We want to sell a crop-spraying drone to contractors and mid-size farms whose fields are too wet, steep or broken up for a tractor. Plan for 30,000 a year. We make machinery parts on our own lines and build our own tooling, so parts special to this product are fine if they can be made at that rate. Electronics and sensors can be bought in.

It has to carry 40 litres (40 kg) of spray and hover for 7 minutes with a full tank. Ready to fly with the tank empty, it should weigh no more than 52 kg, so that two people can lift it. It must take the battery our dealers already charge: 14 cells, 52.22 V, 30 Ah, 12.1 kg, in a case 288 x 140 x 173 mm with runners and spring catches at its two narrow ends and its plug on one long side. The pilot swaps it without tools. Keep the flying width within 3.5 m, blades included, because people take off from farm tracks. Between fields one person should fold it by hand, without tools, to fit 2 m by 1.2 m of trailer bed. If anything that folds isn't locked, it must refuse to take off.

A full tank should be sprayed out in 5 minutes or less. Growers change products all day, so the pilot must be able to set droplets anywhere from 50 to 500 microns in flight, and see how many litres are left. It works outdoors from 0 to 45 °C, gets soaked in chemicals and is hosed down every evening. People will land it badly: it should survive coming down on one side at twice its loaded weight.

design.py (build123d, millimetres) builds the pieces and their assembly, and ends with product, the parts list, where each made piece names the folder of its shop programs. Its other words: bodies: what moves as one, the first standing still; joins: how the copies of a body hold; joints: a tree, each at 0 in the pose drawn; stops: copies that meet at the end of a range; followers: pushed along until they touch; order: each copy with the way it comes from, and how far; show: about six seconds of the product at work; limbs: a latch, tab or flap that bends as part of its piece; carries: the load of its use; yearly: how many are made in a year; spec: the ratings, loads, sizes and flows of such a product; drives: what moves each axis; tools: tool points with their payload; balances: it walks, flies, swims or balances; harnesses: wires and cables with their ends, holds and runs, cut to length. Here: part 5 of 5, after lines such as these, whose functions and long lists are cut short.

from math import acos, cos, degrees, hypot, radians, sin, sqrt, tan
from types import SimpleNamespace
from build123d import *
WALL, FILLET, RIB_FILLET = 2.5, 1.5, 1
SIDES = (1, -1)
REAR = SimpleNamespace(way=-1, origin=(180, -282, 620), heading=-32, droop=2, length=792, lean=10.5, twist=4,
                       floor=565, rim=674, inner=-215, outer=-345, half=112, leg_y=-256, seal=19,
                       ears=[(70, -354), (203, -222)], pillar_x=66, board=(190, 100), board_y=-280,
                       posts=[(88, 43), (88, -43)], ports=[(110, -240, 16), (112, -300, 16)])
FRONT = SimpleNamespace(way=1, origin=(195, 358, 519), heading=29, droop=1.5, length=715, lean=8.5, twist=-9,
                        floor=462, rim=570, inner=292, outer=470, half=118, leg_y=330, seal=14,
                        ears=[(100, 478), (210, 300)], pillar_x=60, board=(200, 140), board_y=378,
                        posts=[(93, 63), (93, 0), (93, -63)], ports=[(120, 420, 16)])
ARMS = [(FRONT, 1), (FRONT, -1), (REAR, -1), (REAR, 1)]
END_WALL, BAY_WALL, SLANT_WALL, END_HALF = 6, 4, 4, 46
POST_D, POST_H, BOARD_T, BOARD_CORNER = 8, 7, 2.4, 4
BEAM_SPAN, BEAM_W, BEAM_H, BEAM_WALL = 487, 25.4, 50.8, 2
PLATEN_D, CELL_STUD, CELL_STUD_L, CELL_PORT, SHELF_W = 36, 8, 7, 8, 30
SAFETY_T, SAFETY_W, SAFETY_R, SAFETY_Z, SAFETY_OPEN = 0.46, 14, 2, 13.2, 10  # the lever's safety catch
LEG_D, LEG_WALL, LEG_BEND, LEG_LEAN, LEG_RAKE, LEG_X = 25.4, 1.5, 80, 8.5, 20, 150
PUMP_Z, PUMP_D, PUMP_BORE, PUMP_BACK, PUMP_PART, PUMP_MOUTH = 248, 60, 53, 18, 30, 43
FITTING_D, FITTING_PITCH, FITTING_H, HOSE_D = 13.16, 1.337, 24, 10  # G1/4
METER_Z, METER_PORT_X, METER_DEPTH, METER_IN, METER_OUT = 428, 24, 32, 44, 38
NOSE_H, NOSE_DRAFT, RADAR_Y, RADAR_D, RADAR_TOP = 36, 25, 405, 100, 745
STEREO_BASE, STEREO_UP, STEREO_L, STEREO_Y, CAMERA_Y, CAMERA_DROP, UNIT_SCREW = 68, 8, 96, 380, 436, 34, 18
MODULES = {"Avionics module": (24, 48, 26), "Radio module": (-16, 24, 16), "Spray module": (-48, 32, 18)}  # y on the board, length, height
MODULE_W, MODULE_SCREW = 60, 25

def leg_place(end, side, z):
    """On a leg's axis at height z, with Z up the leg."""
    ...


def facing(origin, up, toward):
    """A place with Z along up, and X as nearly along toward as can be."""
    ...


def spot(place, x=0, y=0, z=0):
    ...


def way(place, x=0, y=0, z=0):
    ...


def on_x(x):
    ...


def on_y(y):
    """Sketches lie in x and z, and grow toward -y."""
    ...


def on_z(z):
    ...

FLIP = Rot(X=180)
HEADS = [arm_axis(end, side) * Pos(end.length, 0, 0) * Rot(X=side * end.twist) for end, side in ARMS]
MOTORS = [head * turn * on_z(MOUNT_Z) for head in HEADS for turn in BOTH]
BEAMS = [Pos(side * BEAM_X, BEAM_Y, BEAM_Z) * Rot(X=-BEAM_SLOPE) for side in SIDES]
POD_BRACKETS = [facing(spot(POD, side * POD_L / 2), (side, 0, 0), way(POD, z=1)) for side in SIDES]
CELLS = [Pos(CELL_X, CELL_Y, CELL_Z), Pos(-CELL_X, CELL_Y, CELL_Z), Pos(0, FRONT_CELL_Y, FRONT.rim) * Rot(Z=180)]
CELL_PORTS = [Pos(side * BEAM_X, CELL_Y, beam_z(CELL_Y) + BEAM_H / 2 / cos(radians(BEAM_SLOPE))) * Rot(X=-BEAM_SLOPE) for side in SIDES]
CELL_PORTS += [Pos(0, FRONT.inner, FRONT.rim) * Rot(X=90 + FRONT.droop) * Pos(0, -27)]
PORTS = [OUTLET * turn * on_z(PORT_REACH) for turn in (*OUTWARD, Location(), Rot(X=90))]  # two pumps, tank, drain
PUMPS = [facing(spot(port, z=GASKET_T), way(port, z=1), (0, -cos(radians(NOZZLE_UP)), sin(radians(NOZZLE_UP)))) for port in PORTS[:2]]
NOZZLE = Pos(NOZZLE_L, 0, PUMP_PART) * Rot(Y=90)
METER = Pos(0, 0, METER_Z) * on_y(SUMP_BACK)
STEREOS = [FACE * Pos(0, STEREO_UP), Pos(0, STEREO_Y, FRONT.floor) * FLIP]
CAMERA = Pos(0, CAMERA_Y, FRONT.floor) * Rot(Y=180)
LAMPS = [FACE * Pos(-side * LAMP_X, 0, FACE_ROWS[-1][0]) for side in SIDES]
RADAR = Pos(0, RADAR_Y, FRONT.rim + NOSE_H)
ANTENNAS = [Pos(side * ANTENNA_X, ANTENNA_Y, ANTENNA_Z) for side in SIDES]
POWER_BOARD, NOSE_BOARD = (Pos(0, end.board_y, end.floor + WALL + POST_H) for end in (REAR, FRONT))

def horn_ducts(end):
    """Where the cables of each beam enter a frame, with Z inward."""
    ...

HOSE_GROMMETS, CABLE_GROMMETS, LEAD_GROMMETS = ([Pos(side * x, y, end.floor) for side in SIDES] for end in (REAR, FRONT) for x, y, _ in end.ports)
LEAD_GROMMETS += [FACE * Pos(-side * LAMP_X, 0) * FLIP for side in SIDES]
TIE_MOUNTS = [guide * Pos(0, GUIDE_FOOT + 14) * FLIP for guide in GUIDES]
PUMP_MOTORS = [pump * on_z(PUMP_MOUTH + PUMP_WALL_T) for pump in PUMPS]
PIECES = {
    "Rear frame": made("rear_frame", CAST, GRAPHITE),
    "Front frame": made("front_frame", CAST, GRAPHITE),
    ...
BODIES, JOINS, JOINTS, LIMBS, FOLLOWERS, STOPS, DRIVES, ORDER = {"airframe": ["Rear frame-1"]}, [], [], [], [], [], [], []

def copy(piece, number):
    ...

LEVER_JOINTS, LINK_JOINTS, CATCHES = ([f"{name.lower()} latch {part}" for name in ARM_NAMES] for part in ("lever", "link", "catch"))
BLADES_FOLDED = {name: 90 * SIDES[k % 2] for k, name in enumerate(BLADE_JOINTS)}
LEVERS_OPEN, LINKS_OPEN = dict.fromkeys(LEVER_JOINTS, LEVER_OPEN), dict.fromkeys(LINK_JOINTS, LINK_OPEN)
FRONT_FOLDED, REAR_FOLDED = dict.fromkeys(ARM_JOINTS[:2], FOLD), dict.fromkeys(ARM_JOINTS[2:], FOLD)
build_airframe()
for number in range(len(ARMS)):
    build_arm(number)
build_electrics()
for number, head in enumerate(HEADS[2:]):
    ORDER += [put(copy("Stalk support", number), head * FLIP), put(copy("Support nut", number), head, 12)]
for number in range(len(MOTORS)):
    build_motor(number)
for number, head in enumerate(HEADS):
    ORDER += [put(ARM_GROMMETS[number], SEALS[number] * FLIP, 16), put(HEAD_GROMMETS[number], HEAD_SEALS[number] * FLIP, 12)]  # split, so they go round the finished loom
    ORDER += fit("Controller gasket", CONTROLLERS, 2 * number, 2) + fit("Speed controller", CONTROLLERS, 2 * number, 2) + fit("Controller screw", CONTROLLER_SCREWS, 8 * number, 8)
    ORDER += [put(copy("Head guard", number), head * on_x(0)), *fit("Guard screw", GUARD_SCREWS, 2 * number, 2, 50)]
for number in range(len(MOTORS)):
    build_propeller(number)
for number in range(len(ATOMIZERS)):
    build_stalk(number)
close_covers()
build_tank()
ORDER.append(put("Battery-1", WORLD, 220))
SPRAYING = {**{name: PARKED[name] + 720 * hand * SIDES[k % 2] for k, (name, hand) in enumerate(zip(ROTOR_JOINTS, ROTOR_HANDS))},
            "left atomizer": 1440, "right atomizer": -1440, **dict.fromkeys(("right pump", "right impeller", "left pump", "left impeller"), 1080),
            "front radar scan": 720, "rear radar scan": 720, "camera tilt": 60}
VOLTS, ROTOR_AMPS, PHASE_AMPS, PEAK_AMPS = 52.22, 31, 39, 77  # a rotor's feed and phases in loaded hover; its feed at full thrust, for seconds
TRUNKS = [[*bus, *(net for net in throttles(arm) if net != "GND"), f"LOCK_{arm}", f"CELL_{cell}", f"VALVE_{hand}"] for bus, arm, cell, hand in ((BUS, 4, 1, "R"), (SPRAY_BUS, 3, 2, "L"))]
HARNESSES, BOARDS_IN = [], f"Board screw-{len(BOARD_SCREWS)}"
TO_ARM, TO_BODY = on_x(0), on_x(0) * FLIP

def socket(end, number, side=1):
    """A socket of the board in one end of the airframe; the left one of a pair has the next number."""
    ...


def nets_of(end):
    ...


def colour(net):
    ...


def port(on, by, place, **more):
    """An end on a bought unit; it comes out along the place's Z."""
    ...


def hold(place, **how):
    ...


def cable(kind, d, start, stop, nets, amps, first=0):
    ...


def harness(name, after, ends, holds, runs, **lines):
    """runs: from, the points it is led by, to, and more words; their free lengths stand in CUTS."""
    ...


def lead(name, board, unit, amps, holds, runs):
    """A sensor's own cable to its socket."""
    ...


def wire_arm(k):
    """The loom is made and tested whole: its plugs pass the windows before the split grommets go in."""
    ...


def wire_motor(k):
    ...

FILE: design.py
def wire_side(k):
    """What runs along one side: the feed through the beam with the load cell's lead, the cables to the pump and the pump's hose."""
    side, hand, beam = SIDES[k], ("Right", "Left")[k], BEAMS[k]
    ends = {"antenna": port(copy("RTK antenna", k), "U.FL", ANTENNAS[k] * on_z(-9) * FLIP * Rot(Z=90), exit=[-side, 0, 0]),
            "receiver": port("Avionics module-1", "U.FL", avionics_socket(side, 16), exit=[0, 0, 1], keyed="by side")}
    holds, wires = {"floor": hold(facing((side * 122, 385, FRONT.floor + WALL + 1), (-side * 0.6, 1, 0), (0, 0, 1)), by="tape", on="Front frame-1")}, []
    ends |= {"cell": port(copy("Load cell", k), "lead", CELLS[k] * on_z(-CELL_STUD_L) * FLIP), "weight": socket(REAR, 20, side)}
    holds["fork"] = hold(beam * on_y(-95))
    runs = [("tail", [], "fork"), ("fork", [], "nose"), ("antenna", [], "tail"), ("nose", [], "floor"), ("floor", [], "receiver"), ("cell", [spot(CELL_PORTS[k], z=-BEAM_WALL)], "fork"), ("weight", [], "tail")]
    for end, name in ((REAR, "tail"), (FRONT, "nose")):
        holds[name] = hold(horn_ducts(end)[k] * on_z(3), by=copy("Duct grommet", k + 2 * (end is FRONT)))
        ends[f"{name}_trunk"] = socket(end, 22, side)
        runs.append((f"{name}_trunk", [], name))
        for pole, number in (("plus", 6), ("minus", 8)):
            ends[f"{name}_{pole}"] = {**socket(end, number, side), "by": "ring M5", "out": [side, 0, 0], "row": [0, 0, 1]}
            runs.append((f"{name}_{pole}", [], name))
    for pole, net in (("plus", "VBAT"), ("minus", "GND")):
        wires.append([net, f"tail_{pole}.1", f"nose_{pole}.1", f"AWG6 silicone {colour(net)}", 2 * ROTOR_AMPS])
    cables = [{"kind": "coax RG178", "d": 1.8, "from": "antenna", "to": "receiver"}, cable("10x0.08 screened cable", 4.6, "tail_trunk", "nose_trunk", TRUNKS[k], 0.05),
              cable("3x0.14 cable", 3.4, "weight", "cell", nets_of(ends["weight"]), 0.03)]
    harness(f"{hand} feed", BOARDS_IN, ends, holds, runs, wires=wires, cables=cables)

    ends = {"supply": socket(REAR, 14, side), "sense": socket(REAR, 16, side),
            "pump": port(copy("Pump motor", k), "M8 4", PUMP_MOTORS[k] * on_z(6) * on_x(PUMP_D / 2), after="@tank", keyed="by side")}
    holds = {"floor": hold(CABLE_GROMMETS[k] * on_z(WALL / 2), by=copy("Cable grommet", k)),
             "guide": hold(TIE_MOUNTS[k] * on_z(7.5 + 2 * k) * on_x(0), tie=copy("Tie mount", k))}
    runs = [("supply", [], "floor"), ("sense", [], "floor"), ("floor" if k else "fork", [[side * 150, -230, 470]], "guide"), ("guide", [[side * 115, -65, 400]], "pump")]
    if side > 0:
        ends["sensor"] = port("Rear radar-1", "M8 5", POD_BRACKETS[0])
        for name, z in (("upper", 425), ("lower", 300)):
            holds[name] = hold(facing(*leg_place(REAR, side, z), (-side, -1, 0)) * Pos(LEG_D / 2 + 2.5, 0), tie="Right landing hoop-1")
        holds["fork"] = hold(CABLE_GROMMETS[k] * on_z(-35))
        runs += [("floor", [], "fork"), ("fork", [], "upper"), ("upper", [], "lower"), ("lower", [], "sensor")]
    else:
        ends["sensor"] = port("Flow meter-1", "M8 5", METER * Pos(-50, 0, METER_DEPTH / 2) * TO_BODY, after="@tank")  # the pumps' 52 V plugs don't fit it
        runs.append(("guide", [], "sensor"))
    harness(f"{hand} belly loom", BOARDS_IN, ends, holds, runs, cables=[cable("4x0.34 cable", 5, "supply", "pump", nets_of(ends["supply"]), 2.5),
                                                                       cable("4x0.22 cable", 4.4, "sense", "sensor", nets_of(ends["sense"]), 1 if side > 0 else 0.1)])
    ends = {"pump": port(copy("Hose fitting", k), "fitting", PUMPS[k] * NOZZLE * on_z(FITTING_H)),
            "meter": port("Flow meter-1", "fitting", METER * Pos(side * METER_PORT_X, 0, METER_DEPTH / 2) * on_y(-METER_IN))}
    harness(f"{hand} pump hose", f"@{hand.lower()} pump", ends, {}, [("pump", [], "meter")], cables=[{"kind": "black PU hose", "d": HOSE_D, "from": "pump", "to": "meter"}])


def avionics_socket(side, y):
    return facing(spot(NOSE_BOARD, side * MODULE_W / 2, MODULES["Avionics module"][0] + y, BOARD_T + 15), (side, 0, 0), (0, 1, 0))


def wire_aerials():
    for k, (side, y) in enumerate((side, y) for side in SIDES for y in SIDES):
        roof = Pos(0, 365 + 22 * y, FRONT.rim + NOSE_H - WALL - 0.7) * on_x(side * 75)
        ends = {"radio": port("Radio module-1", "lead", facing(spot(NOSE_BOARD, side * 27.8, MODULES["Radio module"][0] + 4 * y, BOARD_T + 16), (0, 0, 1), (1, 0, 0))),
                "tip": {"by": "open", "at": spot(roof, z=side * 45), "out": [-side, 0, 0]}}
        harness(f"Aerial {k + 1}", BOARDS_IN, ends, {"roof": hold(roof, by="tape", on="Nose cover-1", after="Nose cover-1")}, [("radio", [], "roof"), ("roof", [], "tip")],
                cables=[{"kind": "coax sleeve dipole", "d": 1.2, "from": "radio", "to": "tip"}])


def wire_sensors():
    walls = [{"wall": hold(place * on_z(WALL / 2), by=copy("Lead grommet", k))} for k, place in enumerate(LEAD_GROMMETS)]
    through = [("unit", [], "wall"), ("wall", [], "board")]
    lead("Front load cell lead", socket(FRONT, 20), port("Load cell-3", "lead", CELLS[2] * on_z(-CELL_STUD_L) * FLIP), 0.03,
         {"wall": hold(CELL_PORTS[2] * on_z(-BAY_WALL / 2), by="Cell grommet-1")}, through)
    lead("Front radar lead", socket(FRONT, 16), port("Front radar-1", "JST PH 4", RADAR * FLIP), 1, {}, [("unit", [], "board")])
    lead("Gimbal lead", socket(FRONT, 17), port("Camera gimbal-1", "lead", CAMERA * Pos(30, 0, 22) * TO_ARM), 0.33, walls[1], through)
    video = [{"kind": "USB cable", "d": 3, "from": "unit", "to": "board", "amps": 0.25}]
    ends = {"unit": port("Stereo camera-2", "lead", STEREOS[1] * Pos(STEREO_L / 2, 0, 22) * TO_ARM), "board": port("Avionics module-1", "JST GH 4", avionics_socket(1, -2), fitted_in_place=True)}
    harness("Lower camera lead", BOARDS_IN, ends, walls[0], through, cables=video)
    for k, side in enumerate(SIDES):
        ends = {"lamp": port(copy("Lamp", k), "JST PH 2", LAMPS[k] * on_z(-16) * FLIP), "switch": socket(FRONT, 12, side)}
        wires = [[net, f"switch.{pin}", f"lamp.{pin}", f"AWG24 silicone {colour(net)}", 0.25] for pin, net in enumerate(nets_of(ends["switch"]), 1)]
        if k:
            ends |= {"unit": port("Stereo camera-1", "lead", STEREOS[0] * Pos(STEREO_L / 2, 0, 22) * TO_ARM), "board": port("Avionics module-1", "JST GH 4", avionics_socket(-1, -2), fitted_in_place=True)}
        harness(("Right lamp lead", "Left lamp and camera loom")[k], BOARDS_IN, ends, walls[2 + k], [("lamp", [], "wall"), ("wall", [], "switch")] + through * k, wires=wires, cables=video * k)


for number in range(len(ARMS)):
    wire_arm(number)
for number in range(len(MOTORS)):
    wire_motor(number)
for number in range(len(SIDES)):
    wire_side(number)
wire_aerials()
wire_sensors()

product = {
    "name": "Agricultural spraying drone", "yearly": 30000, "pieces": PIECES, "bodies": BODIES, "joins": JOINS, "joints": JOINTS, "limbs": LIMBS, "followers": FOLLOWERS, "stops": STOPS,
    "drives": DRIVES, "balances": True, "order": ORDER, "harnesses": HARNESSES,
    "tools": [{"on": "Tank-1", "at": [0, 110, 560], "payload_kg": 40}],
    "carries": [{"on": ["Tank-1"], "newtons": 400}],
    "show": [{"move": SPRAYING, "seconds": 3, "steady": True}, {"move": dict.fromkeys(CATCHES, SAFETY_OPEN), "seconds": 0.2},
             {"move": {**BLADES_FOLDED, **LEVERS_OPEN}, "seconds": 1}, {"move": {**LINKS_OPEN, **dict.fromkeys(CATCHES, 0)}, "seconds": 0.4},
             {"move": FRONT_FOLDED, "seconds": 1}, {"move": REAR_FOLDED, "seconds": 1}],
    "spec": {"grams": 52000, "size": [None, None, 820], "volts": 52.22, "watts": 13000, "run_hours": 0.12, "use": "outdoor", "celsius": [0, 45], "rpm": 1800,
             "loads": [{"on": copy("Motor mount", k), "newtons": 460, "way": way(head, z=1), "at": spot(head)} for k, head in enumerate(HEADS)],  # full thrust; hover at 101 kg takes 250
             "flows": [{"of": "water", "bar": 2, "in": spot(PORTS[2], z=-5), "out": spot(pump * NOZZLE, z=FITTING_H - 2), "bore": 3} for pump in PUMPS]},
}
